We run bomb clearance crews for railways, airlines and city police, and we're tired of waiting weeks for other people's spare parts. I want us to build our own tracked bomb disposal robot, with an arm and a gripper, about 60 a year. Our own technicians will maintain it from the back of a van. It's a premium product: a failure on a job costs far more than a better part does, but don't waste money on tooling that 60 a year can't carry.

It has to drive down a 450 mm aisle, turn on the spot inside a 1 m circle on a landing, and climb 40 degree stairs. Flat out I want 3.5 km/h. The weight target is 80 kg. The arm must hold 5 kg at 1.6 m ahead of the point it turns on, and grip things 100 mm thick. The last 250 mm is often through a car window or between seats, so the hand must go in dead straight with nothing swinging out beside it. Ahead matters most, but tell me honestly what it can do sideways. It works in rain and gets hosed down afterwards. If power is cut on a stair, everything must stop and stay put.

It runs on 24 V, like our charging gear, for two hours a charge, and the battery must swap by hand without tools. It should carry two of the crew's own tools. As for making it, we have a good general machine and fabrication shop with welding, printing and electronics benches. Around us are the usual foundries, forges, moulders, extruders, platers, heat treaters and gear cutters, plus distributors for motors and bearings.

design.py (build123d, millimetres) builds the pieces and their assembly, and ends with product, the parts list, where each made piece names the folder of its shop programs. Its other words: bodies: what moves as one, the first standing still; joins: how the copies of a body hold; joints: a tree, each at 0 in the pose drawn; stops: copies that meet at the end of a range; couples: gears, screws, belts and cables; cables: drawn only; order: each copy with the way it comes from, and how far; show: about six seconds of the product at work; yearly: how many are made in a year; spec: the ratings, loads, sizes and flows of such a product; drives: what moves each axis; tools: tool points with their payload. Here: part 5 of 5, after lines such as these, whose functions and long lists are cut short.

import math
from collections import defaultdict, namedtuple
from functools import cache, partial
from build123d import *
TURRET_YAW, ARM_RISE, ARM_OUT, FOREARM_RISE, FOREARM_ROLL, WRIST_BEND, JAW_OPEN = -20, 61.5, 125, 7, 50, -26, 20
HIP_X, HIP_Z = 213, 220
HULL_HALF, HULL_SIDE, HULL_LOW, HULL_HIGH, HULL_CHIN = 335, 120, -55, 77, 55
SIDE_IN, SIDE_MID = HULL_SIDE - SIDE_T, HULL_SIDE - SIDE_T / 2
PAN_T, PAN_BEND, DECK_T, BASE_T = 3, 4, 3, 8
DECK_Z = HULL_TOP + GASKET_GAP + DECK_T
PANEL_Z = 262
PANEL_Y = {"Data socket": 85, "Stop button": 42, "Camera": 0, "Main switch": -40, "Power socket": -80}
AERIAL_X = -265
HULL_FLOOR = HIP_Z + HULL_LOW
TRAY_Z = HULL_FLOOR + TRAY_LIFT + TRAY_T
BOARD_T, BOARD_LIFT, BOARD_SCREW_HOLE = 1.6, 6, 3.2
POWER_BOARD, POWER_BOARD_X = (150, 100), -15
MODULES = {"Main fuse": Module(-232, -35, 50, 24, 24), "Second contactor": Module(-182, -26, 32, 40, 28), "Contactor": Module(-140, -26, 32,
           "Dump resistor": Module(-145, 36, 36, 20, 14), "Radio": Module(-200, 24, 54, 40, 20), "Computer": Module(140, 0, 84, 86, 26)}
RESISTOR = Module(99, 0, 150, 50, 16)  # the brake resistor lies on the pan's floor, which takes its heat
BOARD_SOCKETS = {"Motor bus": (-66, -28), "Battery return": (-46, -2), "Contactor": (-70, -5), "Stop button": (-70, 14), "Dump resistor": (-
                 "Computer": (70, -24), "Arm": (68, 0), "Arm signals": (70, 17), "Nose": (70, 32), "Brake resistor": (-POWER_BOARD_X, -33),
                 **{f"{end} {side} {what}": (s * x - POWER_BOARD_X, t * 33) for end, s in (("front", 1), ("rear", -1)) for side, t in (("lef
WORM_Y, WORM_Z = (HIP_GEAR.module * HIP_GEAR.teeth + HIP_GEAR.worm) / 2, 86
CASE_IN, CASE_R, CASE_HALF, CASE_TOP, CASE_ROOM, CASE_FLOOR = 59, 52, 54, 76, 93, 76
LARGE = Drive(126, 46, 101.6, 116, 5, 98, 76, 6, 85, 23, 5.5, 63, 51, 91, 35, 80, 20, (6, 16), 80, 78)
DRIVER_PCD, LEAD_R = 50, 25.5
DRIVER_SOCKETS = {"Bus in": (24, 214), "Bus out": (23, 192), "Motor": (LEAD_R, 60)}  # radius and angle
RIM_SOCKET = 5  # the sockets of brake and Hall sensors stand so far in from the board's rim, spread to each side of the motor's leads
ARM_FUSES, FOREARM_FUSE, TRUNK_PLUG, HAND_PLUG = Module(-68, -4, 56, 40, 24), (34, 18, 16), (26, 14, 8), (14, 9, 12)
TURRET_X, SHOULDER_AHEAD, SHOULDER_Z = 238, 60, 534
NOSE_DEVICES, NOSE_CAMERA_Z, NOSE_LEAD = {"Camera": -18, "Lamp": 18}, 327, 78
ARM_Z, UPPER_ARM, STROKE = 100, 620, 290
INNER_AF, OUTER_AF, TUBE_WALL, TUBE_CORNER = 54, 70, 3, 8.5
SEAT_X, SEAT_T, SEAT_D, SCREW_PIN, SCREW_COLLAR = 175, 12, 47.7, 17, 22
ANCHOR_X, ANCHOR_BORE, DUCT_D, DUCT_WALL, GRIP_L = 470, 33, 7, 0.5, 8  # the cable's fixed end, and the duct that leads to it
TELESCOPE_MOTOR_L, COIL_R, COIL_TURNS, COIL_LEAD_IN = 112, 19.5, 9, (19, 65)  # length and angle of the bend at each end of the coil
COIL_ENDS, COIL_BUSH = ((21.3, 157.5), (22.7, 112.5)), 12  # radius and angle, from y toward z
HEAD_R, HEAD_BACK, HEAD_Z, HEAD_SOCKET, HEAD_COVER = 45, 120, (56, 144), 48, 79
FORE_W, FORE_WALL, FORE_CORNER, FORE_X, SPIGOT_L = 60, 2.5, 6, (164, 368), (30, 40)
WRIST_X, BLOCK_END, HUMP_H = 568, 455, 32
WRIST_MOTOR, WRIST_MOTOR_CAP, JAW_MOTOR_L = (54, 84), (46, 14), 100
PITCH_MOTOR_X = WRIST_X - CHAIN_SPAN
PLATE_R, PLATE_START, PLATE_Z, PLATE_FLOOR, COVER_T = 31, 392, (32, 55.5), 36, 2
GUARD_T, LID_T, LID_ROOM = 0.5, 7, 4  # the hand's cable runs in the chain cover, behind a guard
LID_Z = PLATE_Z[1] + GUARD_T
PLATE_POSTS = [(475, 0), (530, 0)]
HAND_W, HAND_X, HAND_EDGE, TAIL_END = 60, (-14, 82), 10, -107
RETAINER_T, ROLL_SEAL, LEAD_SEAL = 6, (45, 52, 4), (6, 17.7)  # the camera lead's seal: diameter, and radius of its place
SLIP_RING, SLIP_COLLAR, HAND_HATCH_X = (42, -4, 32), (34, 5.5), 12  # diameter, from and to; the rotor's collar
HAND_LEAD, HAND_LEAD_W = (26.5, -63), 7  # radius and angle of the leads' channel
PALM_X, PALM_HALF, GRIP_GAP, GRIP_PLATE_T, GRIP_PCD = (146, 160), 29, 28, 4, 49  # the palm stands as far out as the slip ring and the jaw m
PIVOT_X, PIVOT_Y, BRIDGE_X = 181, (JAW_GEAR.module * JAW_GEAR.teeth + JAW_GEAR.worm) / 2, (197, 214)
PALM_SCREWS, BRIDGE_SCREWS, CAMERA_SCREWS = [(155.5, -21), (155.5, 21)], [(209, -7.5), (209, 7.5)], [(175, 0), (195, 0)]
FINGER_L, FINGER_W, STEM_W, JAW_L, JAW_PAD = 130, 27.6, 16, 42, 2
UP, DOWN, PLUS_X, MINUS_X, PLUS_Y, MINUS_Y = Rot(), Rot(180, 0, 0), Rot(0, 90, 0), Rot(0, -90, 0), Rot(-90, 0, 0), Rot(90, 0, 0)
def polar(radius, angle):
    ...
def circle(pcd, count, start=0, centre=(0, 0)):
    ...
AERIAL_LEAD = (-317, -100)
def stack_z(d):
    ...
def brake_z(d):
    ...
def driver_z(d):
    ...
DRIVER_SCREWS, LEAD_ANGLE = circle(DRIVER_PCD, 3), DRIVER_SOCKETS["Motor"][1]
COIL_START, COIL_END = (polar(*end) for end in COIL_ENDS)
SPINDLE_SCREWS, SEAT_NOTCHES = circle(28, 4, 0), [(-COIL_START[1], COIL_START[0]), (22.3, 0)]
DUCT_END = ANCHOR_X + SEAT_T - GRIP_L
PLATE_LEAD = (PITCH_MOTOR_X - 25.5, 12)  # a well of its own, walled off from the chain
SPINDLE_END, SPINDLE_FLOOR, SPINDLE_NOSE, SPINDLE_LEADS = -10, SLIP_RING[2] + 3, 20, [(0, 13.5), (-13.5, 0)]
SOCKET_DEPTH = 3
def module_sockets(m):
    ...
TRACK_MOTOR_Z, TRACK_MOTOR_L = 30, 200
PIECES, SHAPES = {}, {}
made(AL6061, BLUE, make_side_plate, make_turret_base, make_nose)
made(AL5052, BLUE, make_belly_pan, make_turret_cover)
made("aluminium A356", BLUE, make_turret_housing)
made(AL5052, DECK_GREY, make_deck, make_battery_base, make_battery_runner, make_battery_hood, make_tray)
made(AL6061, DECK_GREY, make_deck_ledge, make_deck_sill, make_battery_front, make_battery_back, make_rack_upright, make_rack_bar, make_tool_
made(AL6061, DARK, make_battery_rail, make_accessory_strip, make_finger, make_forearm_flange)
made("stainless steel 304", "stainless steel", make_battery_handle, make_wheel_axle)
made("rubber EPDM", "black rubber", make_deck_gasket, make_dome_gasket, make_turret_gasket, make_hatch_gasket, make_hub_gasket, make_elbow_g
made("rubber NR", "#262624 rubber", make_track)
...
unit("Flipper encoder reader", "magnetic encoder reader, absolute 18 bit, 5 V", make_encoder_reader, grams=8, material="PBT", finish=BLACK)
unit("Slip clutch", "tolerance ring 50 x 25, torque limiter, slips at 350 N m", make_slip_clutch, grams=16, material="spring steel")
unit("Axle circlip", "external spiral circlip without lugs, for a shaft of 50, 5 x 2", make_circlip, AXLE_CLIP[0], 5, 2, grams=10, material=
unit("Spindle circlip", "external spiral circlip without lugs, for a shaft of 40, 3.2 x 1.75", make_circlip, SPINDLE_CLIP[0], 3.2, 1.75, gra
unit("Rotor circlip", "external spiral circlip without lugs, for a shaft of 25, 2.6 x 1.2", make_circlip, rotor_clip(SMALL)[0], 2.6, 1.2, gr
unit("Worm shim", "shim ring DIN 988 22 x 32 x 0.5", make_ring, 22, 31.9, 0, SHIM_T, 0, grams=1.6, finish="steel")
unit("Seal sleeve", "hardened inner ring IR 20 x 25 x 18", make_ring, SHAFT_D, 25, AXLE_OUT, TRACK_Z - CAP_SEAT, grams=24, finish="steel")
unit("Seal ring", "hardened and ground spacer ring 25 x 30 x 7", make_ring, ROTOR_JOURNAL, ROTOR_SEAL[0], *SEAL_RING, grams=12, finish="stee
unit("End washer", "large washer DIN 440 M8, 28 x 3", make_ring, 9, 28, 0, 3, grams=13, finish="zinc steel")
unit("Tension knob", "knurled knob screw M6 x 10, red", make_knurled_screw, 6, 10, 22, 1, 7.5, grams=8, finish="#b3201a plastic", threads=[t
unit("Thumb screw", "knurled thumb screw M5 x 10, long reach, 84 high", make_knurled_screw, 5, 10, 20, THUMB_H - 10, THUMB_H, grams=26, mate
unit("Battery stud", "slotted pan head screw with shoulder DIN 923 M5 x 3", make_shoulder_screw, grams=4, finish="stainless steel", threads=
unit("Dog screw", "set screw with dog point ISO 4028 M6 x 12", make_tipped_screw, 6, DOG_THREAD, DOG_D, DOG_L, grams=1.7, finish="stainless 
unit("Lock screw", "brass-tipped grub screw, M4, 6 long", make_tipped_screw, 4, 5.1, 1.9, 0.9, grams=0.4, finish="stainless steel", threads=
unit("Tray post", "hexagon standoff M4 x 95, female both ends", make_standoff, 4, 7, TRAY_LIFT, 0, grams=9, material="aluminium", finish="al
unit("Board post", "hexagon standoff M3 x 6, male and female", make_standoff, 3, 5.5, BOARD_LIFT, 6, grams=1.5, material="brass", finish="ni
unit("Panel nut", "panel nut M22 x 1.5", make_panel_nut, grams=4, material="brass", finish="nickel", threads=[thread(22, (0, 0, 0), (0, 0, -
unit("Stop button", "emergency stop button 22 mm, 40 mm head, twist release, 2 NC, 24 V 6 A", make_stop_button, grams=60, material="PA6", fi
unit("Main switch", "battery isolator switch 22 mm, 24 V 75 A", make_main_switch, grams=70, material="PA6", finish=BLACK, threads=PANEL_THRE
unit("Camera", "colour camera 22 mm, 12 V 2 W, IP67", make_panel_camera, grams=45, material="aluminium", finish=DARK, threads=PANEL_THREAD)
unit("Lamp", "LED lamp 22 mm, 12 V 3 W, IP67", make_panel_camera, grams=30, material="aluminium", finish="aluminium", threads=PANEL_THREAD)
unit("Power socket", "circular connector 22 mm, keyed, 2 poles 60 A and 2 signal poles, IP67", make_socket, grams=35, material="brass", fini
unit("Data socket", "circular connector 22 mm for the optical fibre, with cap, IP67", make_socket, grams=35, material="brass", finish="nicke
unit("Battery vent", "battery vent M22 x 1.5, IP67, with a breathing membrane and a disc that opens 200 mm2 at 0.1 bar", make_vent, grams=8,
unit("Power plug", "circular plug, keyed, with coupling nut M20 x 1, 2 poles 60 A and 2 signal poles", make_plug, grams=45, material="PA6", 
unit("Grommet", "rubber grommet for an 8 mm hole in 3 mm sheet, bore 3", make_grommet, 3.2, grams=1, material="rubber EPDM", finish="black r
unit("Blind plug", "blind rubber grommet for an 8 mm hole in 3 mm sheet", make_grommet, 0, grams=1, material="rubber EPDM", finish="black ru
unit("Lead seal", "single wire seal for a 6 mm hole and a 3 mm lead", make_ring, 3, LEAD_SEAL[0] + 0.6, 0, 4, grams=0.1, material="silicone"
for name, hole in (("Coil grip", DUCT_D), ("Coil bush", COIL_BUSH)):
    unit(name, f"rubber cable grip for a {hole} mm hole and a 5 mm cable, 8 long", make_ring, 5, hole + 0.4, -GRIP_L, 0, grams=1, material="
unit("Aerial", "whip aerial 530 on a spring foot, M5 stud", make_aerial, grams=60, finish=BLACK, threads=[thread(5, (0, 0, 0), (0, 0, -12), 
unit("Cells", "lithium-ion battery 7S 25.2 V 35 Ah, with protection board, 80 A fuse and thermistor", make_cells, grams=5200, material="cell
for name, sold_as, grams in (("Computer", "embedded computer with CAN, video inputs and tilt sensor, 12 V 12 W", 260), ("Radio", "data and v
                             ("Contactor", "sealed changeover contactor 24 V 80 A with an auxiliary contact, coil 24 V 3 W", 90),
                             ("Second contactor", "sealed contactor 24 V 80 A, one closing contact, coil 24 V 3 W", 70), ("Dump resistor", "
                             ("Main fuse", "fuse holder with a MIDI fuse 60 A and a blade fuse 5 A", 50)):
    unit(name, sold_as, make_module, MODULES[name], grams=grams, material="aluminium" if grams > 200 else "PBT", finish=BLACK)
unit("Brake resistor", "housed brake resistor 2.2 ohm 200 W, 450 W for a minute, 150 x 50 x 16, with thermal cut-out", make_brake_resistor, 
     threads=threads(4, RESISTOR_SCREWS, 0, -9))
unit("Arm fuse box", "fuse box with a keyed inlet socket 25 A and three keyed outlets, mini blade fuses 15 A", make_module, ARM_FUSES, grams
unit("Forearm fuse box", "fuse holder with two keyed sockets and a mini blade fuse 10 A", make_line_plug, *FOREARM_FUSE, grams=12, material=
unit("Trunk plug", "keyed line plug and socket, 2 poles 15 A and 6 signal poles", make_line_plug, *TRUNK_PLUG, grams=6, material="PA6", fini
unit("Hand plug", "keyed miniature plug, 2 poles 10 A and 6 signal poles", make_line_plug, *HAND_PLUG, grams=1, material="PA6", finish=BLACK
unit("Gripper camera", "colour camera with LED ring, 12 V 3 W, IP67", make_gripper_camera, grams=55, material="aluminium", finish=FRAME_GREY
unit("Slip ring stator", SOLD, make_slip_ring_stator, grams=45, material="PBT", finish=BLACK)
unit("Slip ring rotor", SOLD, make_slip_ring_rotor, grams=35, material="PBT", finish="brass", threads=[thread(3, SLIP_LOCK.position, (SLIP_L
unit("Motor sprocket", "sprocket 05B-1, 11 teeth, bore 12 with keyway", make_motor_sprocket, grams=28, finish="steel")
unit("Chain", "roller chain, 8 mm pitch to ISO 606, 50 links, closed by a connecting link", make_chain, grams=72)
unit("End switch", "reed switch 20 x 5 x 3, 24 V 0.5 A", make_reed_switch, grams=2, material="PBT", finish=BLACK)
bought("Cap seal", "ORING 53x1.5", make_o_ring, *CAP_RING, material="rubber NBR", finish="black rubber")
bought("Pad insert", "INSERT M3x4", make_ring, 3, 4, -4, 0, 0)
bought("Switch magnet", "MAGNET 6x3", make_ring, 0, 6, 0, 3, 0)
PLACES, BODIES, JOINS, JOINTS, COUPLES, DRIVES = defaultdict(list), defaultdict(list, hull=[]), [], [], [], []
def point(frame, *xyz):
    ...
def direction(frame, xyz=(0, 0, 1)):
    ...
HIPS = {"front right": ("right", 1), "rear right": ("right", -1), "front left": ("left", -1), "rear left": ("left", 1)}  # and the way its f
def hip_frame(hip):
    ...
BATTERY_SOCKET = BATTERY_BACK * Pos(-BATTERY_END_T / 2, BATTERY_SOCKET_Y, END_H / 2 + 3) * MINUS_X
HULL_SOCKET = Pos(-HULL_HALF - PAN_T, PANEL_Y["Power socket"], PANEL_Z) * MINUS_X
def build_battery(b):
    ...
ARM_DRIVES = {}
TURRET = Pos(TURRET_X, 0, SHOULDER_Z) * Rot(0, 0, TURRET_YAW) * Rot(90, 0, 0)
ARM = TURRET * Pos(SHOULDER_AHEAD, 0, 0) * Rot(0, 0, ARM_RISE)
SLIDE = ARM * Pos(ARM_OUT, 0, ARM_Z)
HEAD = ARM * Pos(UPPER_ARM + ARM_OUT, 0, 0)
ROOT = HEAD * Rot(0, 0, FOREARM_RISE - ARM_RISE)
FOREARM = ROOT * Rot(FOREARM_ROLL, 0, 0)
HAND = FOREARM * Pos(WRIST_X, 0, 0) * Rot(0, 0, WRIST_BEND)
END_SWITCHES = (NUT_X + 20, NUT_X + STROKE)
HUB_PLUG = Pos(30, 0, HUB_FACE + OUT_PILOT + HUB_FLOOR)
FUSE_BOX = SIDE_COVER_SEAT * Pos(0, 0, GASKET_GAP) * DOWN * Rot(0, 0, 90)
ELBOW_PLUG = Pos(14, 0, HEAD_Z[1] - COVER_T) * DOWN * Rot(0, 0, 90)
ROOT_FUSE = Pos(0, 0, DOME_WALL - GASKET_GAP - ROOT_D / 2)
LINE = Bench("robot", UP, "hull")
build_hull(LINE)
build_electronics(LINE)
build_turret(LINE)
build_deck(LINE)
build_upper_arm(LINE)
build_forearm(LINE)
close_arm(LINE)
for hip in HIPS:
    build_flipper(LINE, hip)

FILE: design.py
build_battery(LINE)

# ---------------------------------------------------------------- cables
CABLES = []
POWER, SIGNAL, RED, TRUNK = "black rubber", "grey plastic", "red plastic", "orange plastic"


def cable(d, finish, *legs):
    """A cable along the corners of its legs, (body, frame, corners). Each corner is bent to a little over three diameters."""
    route = [(body, (frame * Pos(*corner)).position) for body, frame, corners in legs for corner in corners]
    ways = [(b - a).normalized() for (_, a), (_, b) in zip(route, route[1:])]
    through = [(*route[0], ways[0])]
    for (body, corner), come, go in zip(route[1:], ways, ways[1:]):
        reach = max(3.02 * d * math.tan(math.radians(come.get_angle(go)) / 2), 0.6)
        through += [(body, corner - come * reach, come), (body, corner + go * reach, go)]
    through.append((*route[-1], ways[-1]))
    through = [p for p, before in zip(through, [None] + through) if not before or (p[1] - before[1]).length > 1]
    CABLES.append({"d": d, "finish": finish, "through": [[body, [round(v, 2) for v in p], [round(v, 4) for v in way]] for body, p, way in through]})


def hull_cable(d, finish, *corners):
    cable(d, finish, ("hull", UP, corners))


def module_socket(name, end, k=0, out=-SOCKET_DEPTH):
    m = MODULES[name]
    return m.x + end * (m.length / 2 + out), m.y + module_sockets(m)[k], TRAY_Z + m.height / 2


def board_socket(name, z=BOARD_T + 3):
    x, y = BOARD_SOCKETS[name]
    return POWER_BOARD_X + x, y, TRAY_Z + BOARD_LIFT + z


def panel_back(name, deep, aside=0, up=0):
    return deep - HULL_HALF - PAN_T, PANEL_Y[name] + aside, PANEL_Z + up


def driver_socket(joint, name, out=0):
    return *polar(*DRIVER_SOCKETS[name]), driver_z(ARM_DRIVES[joint][0]) - BOARD_T - out


def hairpin(joint, d):
    """From a driver's outlet over into the drive's hollow shaft."""
    top = driver_socket(joint, "Bus out", 3.02 * d)
    return [driver_socket(joint, "Bus out"), top, (0, 0, top[2])]


def plug_socket(size, end, aside=0):
    """In a line plug or fuse box, at one of its ends."""
    length, _, height = size[-3:]
    return end * (length / 2 - SOCKET_DEPTH), aside, height / 2


def follow(body, frame, curve, stations):
    """Leads the last cable on along a curve."""
    for u in stations:
        CABLES[-1]["through"].append([body, point(frame, *curve(u)), direction(frame, tuple((curve(u + 1e-4) - curve(u - 1e-4)).normalized()))])


def coil_point(u):
    """The spring coil round the push tube. From -1 to 0 it bends out of the grip in its anchor, to 1 it makes its turns, and to 2 it bends into the bush in the elbow head."""
    ((r0, a0), (r1, a1)), (reach, sweep) = COIL_ENDS, COIL_LEAD_IN
    first, last = ANCHOR_X + SEAT_T + reach, UPPER_ARM - HEAD_SOCKET + ARM_OUT - reach
    a0, a1 = a0 - sweep, a1 + sweep - 360 * COIL_TURNS
    turns = min(max(u, 0), 1)
    near, aside = polar(1, 90 * (u - turns))
    radius = COIL_R + aside ** 2 * ((r0 if u < 0 else r1) - COIL_R)
    return Vector(first + turns * (last - first) + math.copysign(reach * (1 - near), aside), *polar(radius, a0 + turns * (a1 - a0) - sweep * aside))


UNDER_TRAY, OVER_BOARD = TRAY_Z - 12.5, TRAY_Z + 29


def lay_hull_cables():
    for colour, core in zip((RED, POWER), circle(6.6, 2, 114)):
        cable(6, colour, ("hull", BATTERY_SOCKET, [(*core, -16), (*core, -41)]))
        cable(6, colour, ("hull", BATTERY_SOCKET, [(*core, 28), (*core, 68)]), ("hull", HULL_SOCKET, [(*core, 48), (*core, 28)]))
    hull_cable(6, RED, panel_back("Power socket", 16, -2, 4), panel_back("Power socket", 59, -2, 4), panel_back("Main switch", 59, -5, 4), panel_back("Main switch", 40, -5, 4))
    hull_cable(6, RED, panel_back("Main switch", 40, 5), panel_back("Main switch", 52, 5), module_socket("Main fuse", -1, out=18), module_socket("Main fuse", -1))
    for start, end in (("Main fuse", "Second contactor"), ("Second contactor", "Contactor")):
        hull_cable(6, RED, module_socket(start, 1), module_socket(end, -1))
    hull_cable(3, SIGNAL, module_socket("Second contactor", 1, 1), module_socket("Contactor", -1, 1))
    hull_cable(6, RED, module_socket("Contactor", 1), module_socket("Contactor", 1, out=8), board_socket("Motor bus", 4.6))
    x, y, _ = board_socket("Battery return")
    hull_cable(6, POWER, panel_back("Power socket", 16, 2, -4), panel_back("Power socket", 34, 2, -4), (-280, -30, UNDER_TRAY), (-262, y, UNDER_TRAY), (-238, y, UNDER_TRAY + 4), (-150, y, UNDER_TRAY + 4),
               (-130, y, UNDER_TRAY), (x, y, UNDER_TRAY), board_socket("Battery return", 0))
    hull_cable(4, SIGNAL, module_socket("Contactor", 1, 1), module_socket("Contactor", 1, 1, 8), board_socket("Contactor"))
    x, y, z = module_socket("Main fuse", 1)
    hull_cable(2, RED, (x, y - 4.5, z), (x + 7, y - 4.5, z), (x + 7, -52, z), (-114, -52, z), (-110, -40, z + 15), (-108, -8, z + 15), (-100, 1, z + 2), (board_socket("Contactor")[0], 1, z + 2))
    hull_cable(3, RED, module_socket("Dump resistor", 1), module_socket("Dump resistor", 1, out=8), board_socket("Dump resistor"))
    x, y, z = board_socket("Brake resistor")
    low = HULL_FLOOR + RESISTOR.height / 2
    hull_cable(3, RED, (x, y, z), (x, -68, z), (x, -68, low), (x, -12, low), (RESISTOR.x - RESISTOR.length / 2, -12, low))
    hull_cable(4, SIGNAL, panel_back("Stop button", 47), panel_back("Stop button", 55), (-250, 35, OVER_BOARD), (-190, 35, OVER_BOARD), (-160, 14, TRAY_Z + 22), (-115, 14, TRAY_Z + 11), board_socket("Stop button"))
    hull_cable(5, SIGNAL, board_socket("Computer"), module_socket("Computer", -1, 0, 8), module_socket("Computer", -1, 0))
    for start, k, lane in (([panel_back("Camera", 26), panel_back("Camera", 40), (-262, 0, OVER_BOARD), (-215, 0, OVER_BOARD), (-180, 11, OVER_BOARD)], 1, 11),
                           ([module_socket("Radio", 1, 1), module_socket("Radio", 1, 1, 4), (-158, 29, TRAY_Z + 21), (-135, 24, OVER_BOARD)], 2, 24),
                           ([panel_back("Data socket", 16), panel_back("Data socket", 36), (-275, 42, OVER_BOARD), (-140, 42, OVER_BOARD), (-118, 33, OVER_BOARD)], 3, 33)):
        hull_cable(3, SIGNAL, *start, (66, lane, OVER_BOARD), module_socket("Computer", -1, k, 8), module_socket("Computer", -1, k))
    x, y = AERIAL_LEAD
    hull_cable(3, POWER, (AERIAL_X - 7, -SIDE_MID, DECK_Z + 24), (x - 11, -SIDE_MID, DECK_Z + 20), (x, y, DECK_Z + 6), (x, y, DECK_Z - 17), (x, 14, DECK_Z - 17), (-285, 14, DECK_Z - 17),
               module_socket("Radio", -1, 0, 14), module_socket("Radio", -1, 0))
    x, y, z = board_socket("Nose")
    for start, side, high in zip(NOSE_DEVICES.values(), (-2.5, 2.5), (z + 4, z + 8)):  # both pass the computer, to a socket that the open deck leaves in reach
        hull_cable(3, SIGNAL, (TURRET_X + NOSE_LEAD, start, NOSE_CAMERA_Z - 9.7), (TURRET_X + NOSE_LEAD, start, high), (TURRET_X - 10, 47, high), (92, 47, high), (72, y + side, z), (x, y + side, z))
    for hip in HIPS:
        s, t = math.copysign(1, hip_frame(hip).position.X), 1 if "left" in hip else -1
        x, y, z = board_socket(f"{hip} track")
        hull_cable(5, POWER, (s * 50, t * (TRACK_MOTOR_Z + 26), HIP_Z), (s * 50, t * WORM_Z, HIP_Z), (s * 6, t * WORM_Z, HIP_Z), (s * 6, t * WORM_Z, z), (s * 6, t * 62, z), (x, y, z))
        x, y, z = board_socket(f"{hip} flipper")
        hull_cable(4, POWER, (s * 90, t * (WORM_Z - 21), z), (s * 76, t * 59, z), (x, t * 59, z), (x, y, z))
        z = HIP_Z + 46
        hull_cable(2, SIGNAL, (s * HIP_X, t * (CASE_IN + 0.5), z), (s * HIP_X, t * 52, z + 3), (s * 150, t * 52, z + 6), (s * 135, t * 58, z + 8), (s * 128, t * (WORM_Z - 21), z + 8))

def lay_arm_cables():
    turret, shoulder, elbow, roll = (frame for _, frame, _ in ARM_DRIVES.values())
    for d, frame, body in ARM_DRIVES.values():
        leads = [(d.leads, stack_z(d) - d.coil), (d.leads, brake_z(d) - 4), (LEAD_R, driver_z(d) + 4), (LEAD_R, driver_z(d))]
        cable(4, POWER, (body, frame, [(*polar(r, LEAD_ANGLE), z) for r, z in leads]))
        cable(1.5, RED, (body, frame, [(*polar(d.board / 2 - RIM_SOCKET, LEAD_ANGLE + d.spread), driver_z(d) + z) for z in (BOARD_LIFT, 0)]))
        radii = [(LEAD_R, 0), *[(d.board / 2 - RIM_SOCKET, d.spread * share) for share in (0.4, 0.7, 1)]]
        cable(1.5, SIGNAL, (body, frame, [(*polar(r, LEAD_ANGLE - turn), driver_z(d) + 1.5) for r, turn in radii]))  # the Hall wires branch off to their socket
    x, y, z = board_socket("Arm")
    hull_cable(3, TRUNK, board_socket("Arm signals"), (x + 18, BOARD_SOCKETS["Arm signals"][1], z), (x + 38, 7, UNDER_TRAY + 4), (x + 60, 4.6, UNDER_TRAY + 4))  # a branch of the trunk
    (inner, outer), drop = module_sockets(ARM_FUSES), 32
    fused = lambda end, aside, out: [Vector(plug_socket(ARM_FUSES, end, aside)) + (end * more, 0, 0) for more in (0, out)]
    cable(6, TRUNK, ("hull", UP, [(x, y, z), (x + 20, y, z), (x + 38, y, UNDER_TRAY + 4), (TURRET_X, y, UNDER_TRAY + 4)]),
          ("turret", turret, [(0, 0, driver_z(LARGE) - 24)]), ("turret", TURRET * FUSE_BOX, fused(-1, inner, drop)[::-1]))
    cable(4, TRUNK, ("turret", TURRET * FUSE_BOX, fused(-1, outer, drop + 4)), ("turret", turret, [driver_socket("turret", "Bus in", out) for out in (15, 0)]))

    def into_dome(angle, deep):
        return [(*polar(r, angle), driver_z(LARGE) + z) for r, z in ((46, 22), (46, -2), (37, -15), (37, -deep))]
    cable(4, TRUNK, ("turret", TURRET * FUSE_BOX, fused(1, inner, 20)), ("turret", shoulder, [*into_dome(168, 34), *[driver_socket("shoulder", "Bus in", out) for out in (34 - BOARD_T, 0)]]))
    cable(5, TRUNK, ("turret", TURRET * FUSE_BOX, fused(1, outer, 38)), ("turret", shoulder, [*into_dome(140, 38), (0, 0, driver_z(LARGE) - 38)]),
          ("upper arm", ARM * HUB_PLUG, [(-HUB_PLUG.position.X, 0, TRUNK_PLUG[2] / 2), plug_socket(TRUNK_PLUG, -1)]))
    axis, motor_end = ARM * Pos(0, 0, ARM_Z), SEAT_X - TELESCOPE_MOTOR_L
    start = Vector(plug_socket(TRUNK_PLUG, 1))
    cable(5, TRUNK, ("upper arm", ARM * HUB_PLUG, [start, start + (6, 0, 0)]), ("upper arm", axis, [(motor_end - 7, 0, -14), (motor_end, 0, -14)]))

    # The coil is gripped at both ends, in a room that opens from 90 to 380. Its turns lie solid at 82, and drawn right out their bore is 32
    # on the push tube's 30. Here they ride on the slide at one length
    (y, z), (switch_z, switch_y), steps = COIL_START, SEAT_NOTCHES[1], 8 * COIL_TURNS
    cable(5, TRUNK, ("upper arm", axis, [(motor_end, 11, z), (26, 11, z), (26, y, z), (DUCT_END, y, z)]))
    follow("upper arm", axis, coil_point, (-1, -2 / 3, -1 / 3))
    follow("slide", axis, coil_point, [*(k / steps for k in range(1, steps)), 4 / 3, 5 / 3, 2])
    follow("slide", SLIDE, lambda x: Vector(x, *COIL_END), [UPPER_ARM - HEAD_SOCKET + GRIP_L])
    floor = TUBE_WALL + 1.5 - INNER_AF / 2
    cable(1.4, SIGNAL, ("upper arm", axis, [(END_SWITCHES[1] - 10, 0, floor), (END_SWITCHES[0] + 10, 0, floor)]))
    cable(1.4, SIGNAL, ("upper arm", axis, [(END_SWITCHES[0] - 10, 0, floor), (SEAT_X + 17, switch_y, -switch_z), (SEAT_X - 8, switch_y, -switch_z), (SEAT_X - 16, 0, -18)]))

    y, z, top = COIL_END[0], ARM_Z + COIL_END[1], HEAD_Z[1] - COVER_T - TRUNK_PLUG[2] / 2  # past the bush the cores lie side by side
    cable(2.6, TRUNK, ("slide", HEAD, [(GRIP_L - HEAD_SOCKET, y, z), (-32, y, z), (-32, y, top), (-14, -24, top), (14, -24, top)]), ("slide", HEAD * ELBOW_PLUG, [plug_socket(TRUNK_PLUG, 1)]))
    cable(2.6, TRUNK, ("slide", HEAD * ELBOW_PLUG, [plug_socket(TRUNK_PLUG, -1)]), ("slide", HEAD, [(14, 24, top)]), ("slide", elbow, [driver_socket("elbow", "Bus in", out) for out in (7.9, 0)]))
    low = FOREARM_FUSE[2] / 2
    cable(3.2, TRUNK, ("slide", elbow, hairpin("elbow", 3.2)), ("forearm root", ROOT, [(0, 0, 4), (-24, 0, -14)]), ("forearm root", ROOT * ROOT_FUSE, [(-24, 0, low), plug_socket(FOREARM_FUSE, -1)]))
    cable(3.2, TRUNK, ("forearm root", ROOT * ROOT_FUSE, [plug_socket(FOREARM_FUSE, 1), (24, 0, low)]), ("forearm root", ROOT, [(24, 0, 0)]), ("forearm root", roll, [driver_socket("forearm roll", "Bus in")]))
    cable(3.2, TRUNK, ("forearm root", roll, hairpin("forearm roll", 3.2)), ("forearm", FOREARM, [(FORE_X[1], 0, 0), (PITCH_MOTOR_X - WRIST_MOTOR[0] / 2, 0, 0)]))

    (x, y), top = PLATE_LEAD, LID_Z + LID_ROOM / 2
    round_hand = lambda x, r, a=HAND_LEAD[1]: (x, *polar(r, a)[::-1])
    inward, outward = round_hand(HAND_HATCH_X, 25), round_hand(HAND_HATCH_X, 28.5)
    cable(1.6, TRUNK, ("forearm", FOREARM, [(PITCH_MOTOR_X - 24.5, 11, 12), (x - 2, y, 18), (x - 2, y, top), (PITCH_MOTOR_X - 10, 17.5, top), (PITCH_MOTOR_X + 16, 17.5, top), (PLATE_POSTS[1][0], 17.5, top), (WRIST_X, 0, top)]),
          ("hand", HAND, [*[round_hand(0, 22.2, a) for a in (0, -18, -33, -48)], round_hand(0, 23, -64), inward, (*inward[:2], plug_socket(HAND_PLUG, 1)[0])]))
    back = HAND_X[0] - WRIST_MOTOR[1] + WRIST_MOTOR_CAP[1] - 5
    cable(1.6, TRUNK, ("hand", HAND, [(*outward[:2], plug_socket(HAND_PLUG, 1)[0]), outward, round_hand(back, 28.5), round_hand(back, WRIST_MOTOR_CAP[0] / 2)]))
    r, neck = SPINDLE_LEADS[0][1], HAND_X[1] + 14
    cable(1.6, TRUNK, ("gripper", HAND, [(SLIP_RING[2], r, 0), (PALM_X[0] - JAW_MOTOR_L, r, 0)]))
    cable(0.8, SIGNAL, ("gripper", HAND, [(SLIP_RING[2], 0, r), (SPINDLE_FLOOR + 2, 0, r), (SPINDLE_FLOOR + 8, 0, 16.75), (neck - 3, 0, 16.75), (neck, 0, LEAD_SEAL[1])]))  # four cores, side by side
    cable(3, SIGNAL, ("gripper", HAND, [(neck, 0, LEAD_SEAL[1]), (PALM_X[0] + 8.5, 0, LEAD_SEAL[1]), (PALM_X[1] + 1, 0, 24), (CAMERA_SCREWS[0][0] - 7, 0, 24)]))


lay_hull_cables()
lay_arm_cables()


def copies(piece):
    shape = SHAPES[piece]()
    return [place * shape for place in PLACES[piece]]


if __name__ == "__main__":
    assembly = Compound(children=[
        *copies("Side plate"),  # Side plate
        *copies("Turret base"),  # Turret base
        *copies("Nose"),  # Nose
        *copies("Belly pan"),  # Belly pan
        *copies("Turret cover"),  # Turret cover
        *copies("Turret housing"),  # Turret housing
        *copies("Deck"),  # Deck
        *copies("Battery base"),  # Battery base
        *copies("Battery runner"),  # Battery runner
        *copies("Battery hood"),  # Battery hood
        *copies("Tray"),  # Tray
        *copies("Deck ledge"),  # Deck ledge
        *copies("Deck sill"),  # Deck sill
        *copies("Battery front"),  # Battery front
        *copies("Battery back"),  # Battery back
        *copies("Rack upright"),  # Rack upright
        *copies("Rack bar"),  # Rack bar
        *copies("Tool holder"),  # Tool holder
        *copies("Battery rail"),  # Battery rail
        *copies("Accessory strip"),  # Accessory strip
        *copies("Finger"),  # Finger
        *copies("Forearm flange"),  # Forearm flange
        *copies("Battery handle"),  # Battery handle
        *copies("Wheel axle"),  # Wheel axle
        *copies("Deck gasket"),  # Deck gasket
        *copies("Dome gasket"),  # Dome gasket
        *copies("Turret gasket"),  # Turret gasket
        *copies("Hatch gasket"),  # Hatch gasket
        *copies("Hub gasket"),  # Hub gasket
        *copies("Elbow gasket"),  # Elbow gasket
        *copies("Root gasket"),  # Root gasket
        *copies("Wiper"),  # Wiper
        *copies("Finger pad"),  # Finger pad
        *copies("Cell mat"),  # Cell mat
        *copies("Track"),  # Track
        *copies("Cell frame"),  # Cell frame
        *copies("Cell pad"),  # Cell pad
        *copies("Power board"),  # Power board
        *copies("Driver board"),  # Driver board
        *copies("Small driver board"),  # Small driver board
        *copies("Hip housing"),  # Hip housing
        *copies("Hip flange"),  # Hip flange
        *copies("Worm cap"),  # Worm cap
        *copies("Turret ring"),  # Turret ring
        *copies("Large motor can"),  # Large motor can
        *copies("Small motor can"),  # Small motor can
        *copies("Large cable tube"),  # Large cable tube
        *copies("Small cable tube"),  # Small cable tube
        *copies("Large baffle"),  # Large baffle
        *copies("Small baffle"),  # Small baffle
        *copies("Motor seat"),  # Motor seat
        *copies("Coil anchor"),  # Coil anchor
        *copies("Cable duct"),  # Cable duct
        *copies("Push tube"),  # Push tube
        *copies("Large rotor shaft"),  # Large rotor shaft
        *copies("Small rotor shaft"),  # Small rotor shaft
        *copies("Strut rod"),  # Strut rod
        *copies("Ring nut"),  # Ring nut
        *copies("Roll spindle"),  # Roll spindle
        *copies("Flipper axle"),  # Flipper axle
        *copies("Sprocket shaft"),  # Sprocket shaft
        *copies("Wrist sprocket"),  # Wrist sprocket
        *copies("Hip worm"),  # Hip worm
        *copies("Jaw worm"),  # Jaw worm
        *copies("Swing arm"),  # Swing arm
        *copies("Strut block"),  # Strut block
        *copies("Wheel beam"),  # Wheel beam
        *copies("Hub cap"),  # Hub cap
        *copies("Palm"),  # Palm
        *copies("Worm bridge"),  # Worm bridge
        *copies("Gripper plate"),  # Gripper plate
        *copies("Wheel disc"),  # Wheel disc
        *copies("Sprocket half"),  # Sprocket half
        *copies("Track guide"),  # Track guide
        *copies("Tip pad"),  # Tip pad
        *copies("Mouth pad"),  # Mouth pad
        *copies("Spring pad"),  # Spring pad
        *copies("Chain guard"),  # Chain guard
        *copies("Shoulder hub"),  # Shoulder hub
        *copies("Elbow head"),  # Elbow head
        *copies("Forearm root"),  # Forearm root
        *copies("Wrist block"),  # Wrist block
        *copies("Wrist plate"),  # Wrist plate
        *copies("Chain cover"),  # Chain cover
        *copies("Hand body"),  # Hand body
        *copies("Bearing retainer"),  # Bearing retainer
        *copies("Hub cover"),  # Hub cover
        *copies("Elbow cover"),  # Elbow cover
        *copies("Service hatch"),  # Service hatch
        *copies("Bearing clamp"),  # Bearing clamp
        *copies("Rotor clamp"),  # Rotor clamp
        *copies("Pad shim"),  # Pad shim
        *copies("Pad leaf"),  # Pad leaf
        *copies("Outer tube"),  # Outer tube
        *copies("Forearm tube"),  # Forearm tube
        *copies("Inner tube"),  # Inner tube
        *copies("Shoulder dome"),  # Shoulder dome
        *copies("Root cap"),  # Root cap
        *copies("Tail cone"),  # Tail cone
        *copies("Wrist hump"),  # Wrist hump
        *copies("Hand tail"),  # Hand tail
        *copies("Axle bearing outer ring"),  # Axle bearing outer ring
        *copies("Axle bearing inner ring"),  # Axle bearing inner ring
        *copies("Shaft bearing outer ring"),  # Shaft bearing outer ring
        *copies("Shaft bearing inner ring"),  # Shaft bearing inner ring
        *copies("Worm bearing outer ring"),  # Worm bearing outer ring
        *copies("Worm bearing inner ring"),  # Worm bearing inner ring
        *copies("Wheel bearing outer ring"),  # Wheel bearing outer ring
        *copies("Wheel bearing inner ring"),  # Wheel bearing inner ring
        *copies("Rotor bearing outer ring"),  # Rotor bearing outer ring
        *copies("Rotor bearing inner ring"),  # Rotor bearing inner ring
        *copies("Wrist bearing outer ring"),  # Wrist bearing outer ring
        *copies("Wrist bearing inner ring"),  # Wrist bearing inner ring
        *copies("Roll bearing outer ring"),  # Roll bearing outer ring
        *copies("Roll bearing inner ring"),  # Roll bearing inner ring
        *copies("Jaw bearing outer ring"),  # Jaw bearing outer ring
        *copies("Jaw bearing inner ring"),  # Jaw bearing inner ring
        *copies("Pinion bearing outer ring"),  # Pinion bearing outer ring
        *copies("Pinion bearing inner ring"),  # Pinion bearing inner ring
        *copies("Roll seal"),  # Roll seal
        *copies("Rotor seal"),  # Rotor seal
        *copies("Axle seal"),  # Axle seal
        *copies("Shaft seal"),  # Shaft seal
        *copies("Turret seal"),  # Turret seal
        *copies("Track cord"),  # Track cord
        *copies("Worm wheel"),  # Worm wheel
        *copies("Jaw wheel"),  # Jaw wheel
        *copies("Flipper motor"),  # Flipper motor
        *copies("Flipper motor output"),  # Flipper motor output
        *copies("Track motor"),  # Track motor
        *copies("Track motor output"),  # Track motor output
        *copies("Wrist motor"),  # Wrist motor
        *copies("Wrist motor shaft"),  # Wrist motor shaft
        *copies("Jaw motor"),  # Jaw motor
        *copies("Jaw motor shaft"),  # Jaw motor shaft
        *copies("Telescope motor"),  # Telescope motor
        *copies("Telescope motor shaft"),  # Telescope motor shaft
        *copies("Lead screw"),  # Lead screw
        *copies("Lead nut"),  # Lead nut
        *copies("Large reducer housing"),  # Large reducer housing
        *copies("Large reducer output"),  # Large reducer output
        *copies("Large wave generator"),  # Large wave generator
        *copies("Large stator"),  # Large stator
        *copies("Large rotor"),  # Large rotor
        *copies("Large brake"),  # Large brake
        *copies("Large brake disc"),  # Large brake disc
        *copies("Small reducer housing"),  # Small reducer housing
        *copies("Small reducer output"),  # Small reducer output
        *copies("Small wave generator"),  # Small wave generator
        *copies("Small stator"),  # Small stator
        *copies("Small rotor"),  # Small rotor
        *copies("Small brake"),  # Small brake
        *copies("Small brake disc"),  # Small brake disc
        *copies("Output encoder ring"),  # Output encoder ring
        *copies("Flipper encoder ring"),  # Flipper encoder ring
        *copies("Flipper encoder reader"),  # Flipper encoder reader
        *copies("Slip clutch"),  # Slip clutch
        *copies("Axle circlip"),  # Axle circlip
        *copies("Spindle circlip"),  # Spindle circlip
        *copies("Rotor circlip"),  # Rotor circlip
        *copies("Worm shim"),  # Worm shim
        *copies("Seal sleeve"),  # Seal sleeve
        *copies("Seal ring"),  # Seal ring
        *copies("End washer"),  # End washer
        *copies("Tension knob"),  # Tension knob
        *copies("Thumb screw"),  # Thumb screw
        *copies("Battery stud"),  # Battery stud
        *copies("Dog screw"),  # Dog screw
        *copies("Lock screw"),  # Lock screw
        *copies("Tray post"),  # Tray post
        *copies("Board post"),  # Board post
        *copies("Panel nut"),  # Panel nut
        *copies("Stop button"),  # Stop button
        *copies("Main switch"),  # Main switch
        *copies("Camera"),  # Camera
        *copies("Lamp"),  # Lamp
        *copies("Power socket"),  # Power socket
        *copies("Data socket"),  # Data socket
        *copies("Battery vent"),  # Battery vent
        *copies("Power plug"),  # Power plug
        *copies("Grommet"),  # Grommet
        *copies("Blind plug"),  # Blind plug
        *copies("Lead seal"),  # Lead seal
        *copies("Coil grip"),  # Coil grip
        *copies("Coil bush"),  # Coil bush
        *copies("Aerial"),  # Aerial
        *copies("Cells"),  # Cells
        *copies("Computer"),  # Computer
        *copies("Radio"),  # Radio
        *copies("Contactor"),  # Contactor
        *copies("Second contactor"),  # Second contactor
        *copies("Dump resistor"),  # Dump resistor
        *copies("Main fuse"),  # Main fuse
        *copies("Brake resistor"),  # Brake resistor
        *copies("Arm fuse box"),  # Arm fuse box
        *copies("Forearm fuse box"),  # Forearm fuse box
        *copies("Trunk plug"),  # Trunk plug
        *copies("Hand plug"),  # Hand plug
        *copies("Gripper camera"),  # Gripper camera
        *copies("Slip ring stator"),  # Slip ring stator
        *copies("Slip ring rotor"),  # Slip ring rotor
        *copies("Motor sprocket"),  # Motor sprocket
        *copies("Chain"),  # Chain
        *copies("End switch"),  # End switch
        *copies("Cap seal"),  # Cap seal
        *copies("Pad insert"),  # Pad insert
        *copies("Switch magnet"),  # Switch magnet
        *copies("Button screw M4x10"),  # Button screw M4x10
        *copies("Button screw M4x12"),  # Button screw M4x12
        *copies("Dowel 6x16"),  # Dowel 6x16
        *copies("Key 5x28"),  # Key 5x28
        *copies("Cap screw M3x8"),  # Cap screw M3x8
        *copies("Key 4x18"),  # Key 4x18
        *copies("Cap screw M4x12"),  # Cap screw M4x12
        *copies("Cap screw M5x16"),  # Cap screw M5x16
        *copies("Button screw M6x20"),  # Button screw M6x20
        *copies("Button screw M3x5"),  # Button screw M3x5
        *copies("Button screw M3x6"),  # Button screw M3x6
        *copies("Button screw M3x8"),  # Button screw M3x8
        *copies("Key 4x8"),  # Key 4x8
        *copies("Cap screw M3x18"),  # Cap screw M3x18
        *copies("Cap screw M5x50"),  # Cap screw M5x50
        *copies("Cap screw M4x10"),  # Cap screw M4x10
        *copies("Cap screw M5x12"),  # Cap screw M5x12
        *copies("Cap screw M6x20"),  # Cap screw M6x20
        *copies("Set screw M5x10"),  # Set screw M5x10
        *copies("Button screw M6x16"),  # Button screw M6x16
        *copies("Button screw M5x12"),  # Button screw M5x12
        *copies("Cap screw M3x12"),  # Cap screw M3x12
        *copies("Dowel 4x18"),  # Dowel 4x18
        *copies("Countersunk screw M3x6"),  # Countersunk screw M3x6
        *copies("Countersunk screw M3x8"),  # Countersunk screw M3x8
        *copies("Dowel 3x6"),  # Dowel 3x6
        *copies("Dowel 5x14"),  # Dowel 5x14
        *copies("Cap screw M4x45"),  # Cap screw M4x45
        *copies("Cap screw M4x16"),  # Cap screw M4x16
        *copies("Cap screw M3x10"),  # Cap screw M3x10
        *copies("Button screw M3x10"),  # Button screw M3x10
        *copies("Countersunk screw M4x10"),  # Countersunk screw M4x10
        *copies("Dowel 3x10"),  # Dowel 3x10
        *copies("Set screw M3x6"),  # Set screw M3x6
        *copies("Button screw M3x12"),  # Button screw M3x12
        *copies("Set screw M4x10"),  # Set screw M4x10
        *copies("Dowel 3x12"),  # Dowel 3x12
        *copies("Dowel 4x26"),  # Dowel 4x26
        *copies("Dowel 8x36"),  # Dowel 8x36
        *copies("Cap screw M3x20"),  # Cap screw M3x20
        *copies("Button screw M4x40"),  # Button screw M4x40
        *copies("Button screw M5x10"),  # Button screw M5x10
        *copies("Button screw M4x8"),  # Button screw M4x8
        *copies("Cap screw M6x12"),  # Cap screw M6x12
        *copies("Cap screw M5x20"),  # Cap screw M5x20
        *copies("Countersunk screw M6x16"),  # Countersunk screw M6x16
        *copies("Key 6x28"),  # Key 6x28
        *copies("Dowel 6x24"),  # Dowel 6x24
        *copies("Button screw M8x25"),  # Button screw M8x25
        *copies("Button screw M8x16"),  # Button screw M8x16
    ])

FLIPPERS, TRACKS = [f"{hip} flipper" for hip in HIPS], [f"{hip} track" for hip in HIPS]
SHOW = [{"move": {**dict.fromkeys(TRACKS, 180), "turret": 20, "shoulder": 25, "telescope": -ARM_OUT, "elbow": -50, "forearm roll": -FOREARM_ROLL}, "seconds": 1.5},
        {"move": {"shoulder": -30, "telescope": 150, "elbow": -25, "wrist": -25, "gripper roll": 90, "jaw": 7}, "seconds": 1.5},
        {"move": {"jaw": -14}, "seconds": 0.6},
        {"move": {"shoulder": 15, "telescope": 0, "elbow": -20, "wrist": 25, "turret": -15}, "seconds": 1.2},
        {"move": {**dict.fromkeys(FLIPPERS[::2], 30), **dict.fromkeys(TRACKS, 0)}, "seconds": 1.2}]

product = {
    "name": "Four-flipper bomb disposal robot",
    "yearly": 60,
    "pieces": PIECES,
    "bodies": BODIES,
    "joins": JOINS,
    # The controller also keeps the links off each other and off the floor, and limits the tipping moment. From all joint angles, the links' masses, the full
    # payload and the tilt sensor it works out where the centre of mass stands, and stops any move that takes its plumb line within 46 of the edge of the
    # wheels on the ground: 150 off the middle, where the discs end at 196. That leaves 4.5 degrees of further cross fall with the arm upright, and 8 with it level.
    # On a level floor it allows the full reach of 1850 within 30 degrees of ahead; abeam, 1150 with the upper arm raised, and 750 with it level.
    # From the same sum and the flippers' angles it keeps each hip under 240 N m at rest; the clutch holds 350. These limits are not in the ranges
    "joints": JOINTS,
    "couples": COUPLES,
    "stops": [{"joint": "telescope", "at": at_end, "between": ["Lead nut-1", "Lead screw-1"]} for at_end in (-ARM_OUT, STROKE - ARM_OUT)],
    "drives": DRIVES,
    "tools": [{"on": "Palm-1", "at": point(HAND, PIVOT_X + FINGER_L - JAW_L / 2, 0, 0), "payload_kg": 5}],
    # Battery rail: 25.2 V from the cells, through the main switch and the 60 A fuse, on two 10 mm2 cores, to two contactors in series.
    # Motor rail: 25.2 V, 60 A, from the contactors to the power board, which fuses each outlet. Each motor cable carries CAN too.
    #   Peak torque is asked at low speed, where a driver draws less from the rail than its motor takes. Each driver limits its own draw,
    #   and the computer slows the axes so that the arm stays under 25 A, its outer part under 15 A, forearm and hand under 10 A and the whole rail under 60 A.
    #   4 track motors with their brakes and encoders: own drivers, 20 A in the motor, 13 A from the rail; fuse 20 A, two Mini-Fit HCS pins (13 A each) and two 1.3 mm2 cores a pole.
    #   4 flipper motors with their brakes and encoders: own drivers, 8 A in the motor, 6 A from the rail; fuse 7.5 A, Micro-Fit (8.5 A), 0.75 mm2; each reads its flipper encoder (5 V).
    #   Brake resistor: fuse 20 A, Mini-Fit HCS, 1.5 mm2 PTFE. The power board's chopper holds the rail under 31 V, and takes 14 A where a stair gives back 10 A.
    #   Arm trunk: fuse 25 A, three Mini-Fit HCS pins and three 0.75 mm2 PTFE cores a pole, to the fuse box on the turret's side cover, with three keyed outlets of 15 A:
    #     turret and shoulder: a driver board each on a 1.5 mm2 pigtail, 14 A in the motor, 9 A from the rail, with 408 uF, Hall inputs, angle sensor and brake switch (0.5 A).
    #   Outer arm: from the third outlet, 1.5 mm2, by a keyed plug under the hub's cover, the spring coil and a keyed plug under the elbow's cover:
    #     telescope motor (own driver, 9 A peak; it reads both end switches);
    #     elbow: a small driver board, 6 A in the motor, 5 A from the rail, with Hall inputs, angle sensor and brake switch (0.25 A).
    #   Forearm: from the elbow board's outlet, 1 mm2 PTFE, by the keyed fuse holder on the root's cap, 10 A: the forearm roll's small driver board.
    #   Hand: from that board's outlet, 0.5 mm2 PTFE, flat across the wrist:
    #     wrist and gripper roll motors with their brakes (2.5 A peak each); by a keyed plug under the hand's hatch and two 10 A slip ring ways, the jaw motor and its brake (1.7 A peak).
    #     Their multiturn encoders count without power. The turret's board stores which turn it is on, as its range is over 360 degrees.
    #   Each arm motor's Hall wires run with its leads as far as the board, and are drawn in one with them
    #   In the hollow shafts the trunk is a loose bundle of PTFE cores, so that it can twist; it is drawn as one round cable
    # Logic rail: 12 V, 3 A, from the power board's converter, which has its own 5 A way from ahead of the main fuse: computer, radio, cameras and lamp.
    #   Six 0.08 mm2 cores run with the trunk from the "Arm signals" socket, through the same plugs, each driver board's two signal sockets and the slip ring:
    #   CAN, the gripper camera's 12 V (fuse 1 A) and its video pair. The power board passes that pair and the nose camera's on to the computer.
    # Stop circuit: two channels. Each contactor's coil (0.13 A) lies in series with one contact of the stop button and one link switch of the computer, and either
    #   contactor alone cuts the motor rail. The changeover one also leads the rail to the dump resistor. Even the 10 A that the tracks give back downhill then leave
    #   only 5 V, so the drivers drop out, all spring brakes close and the lead screw locks, while all three cameras stay on. Its auxiliary contact latches the stop
    #   until the operator resets it. The rail is then charged through 4.7 ohm before the second contactor closes, and a welded contact bars the reset. There is no fan.
    "cables": CABLES,
    # All screws but the thumb screws and the knobs get medium threadlocker, which also seals their threads. Flange sealant goes on the pan's seams, the sills,
    # the hips' spigots, the turret base, the nose, the ledge and its ends, under rails, rack and tray posts, on the battery box's seams and on the arm's fixed joints.
    # Neither is drawn
    "order": LINE.steps,
    "show": SHOW,
    "spec": {"grams": 80000, "volts": 24, "run_hours": 2},
}
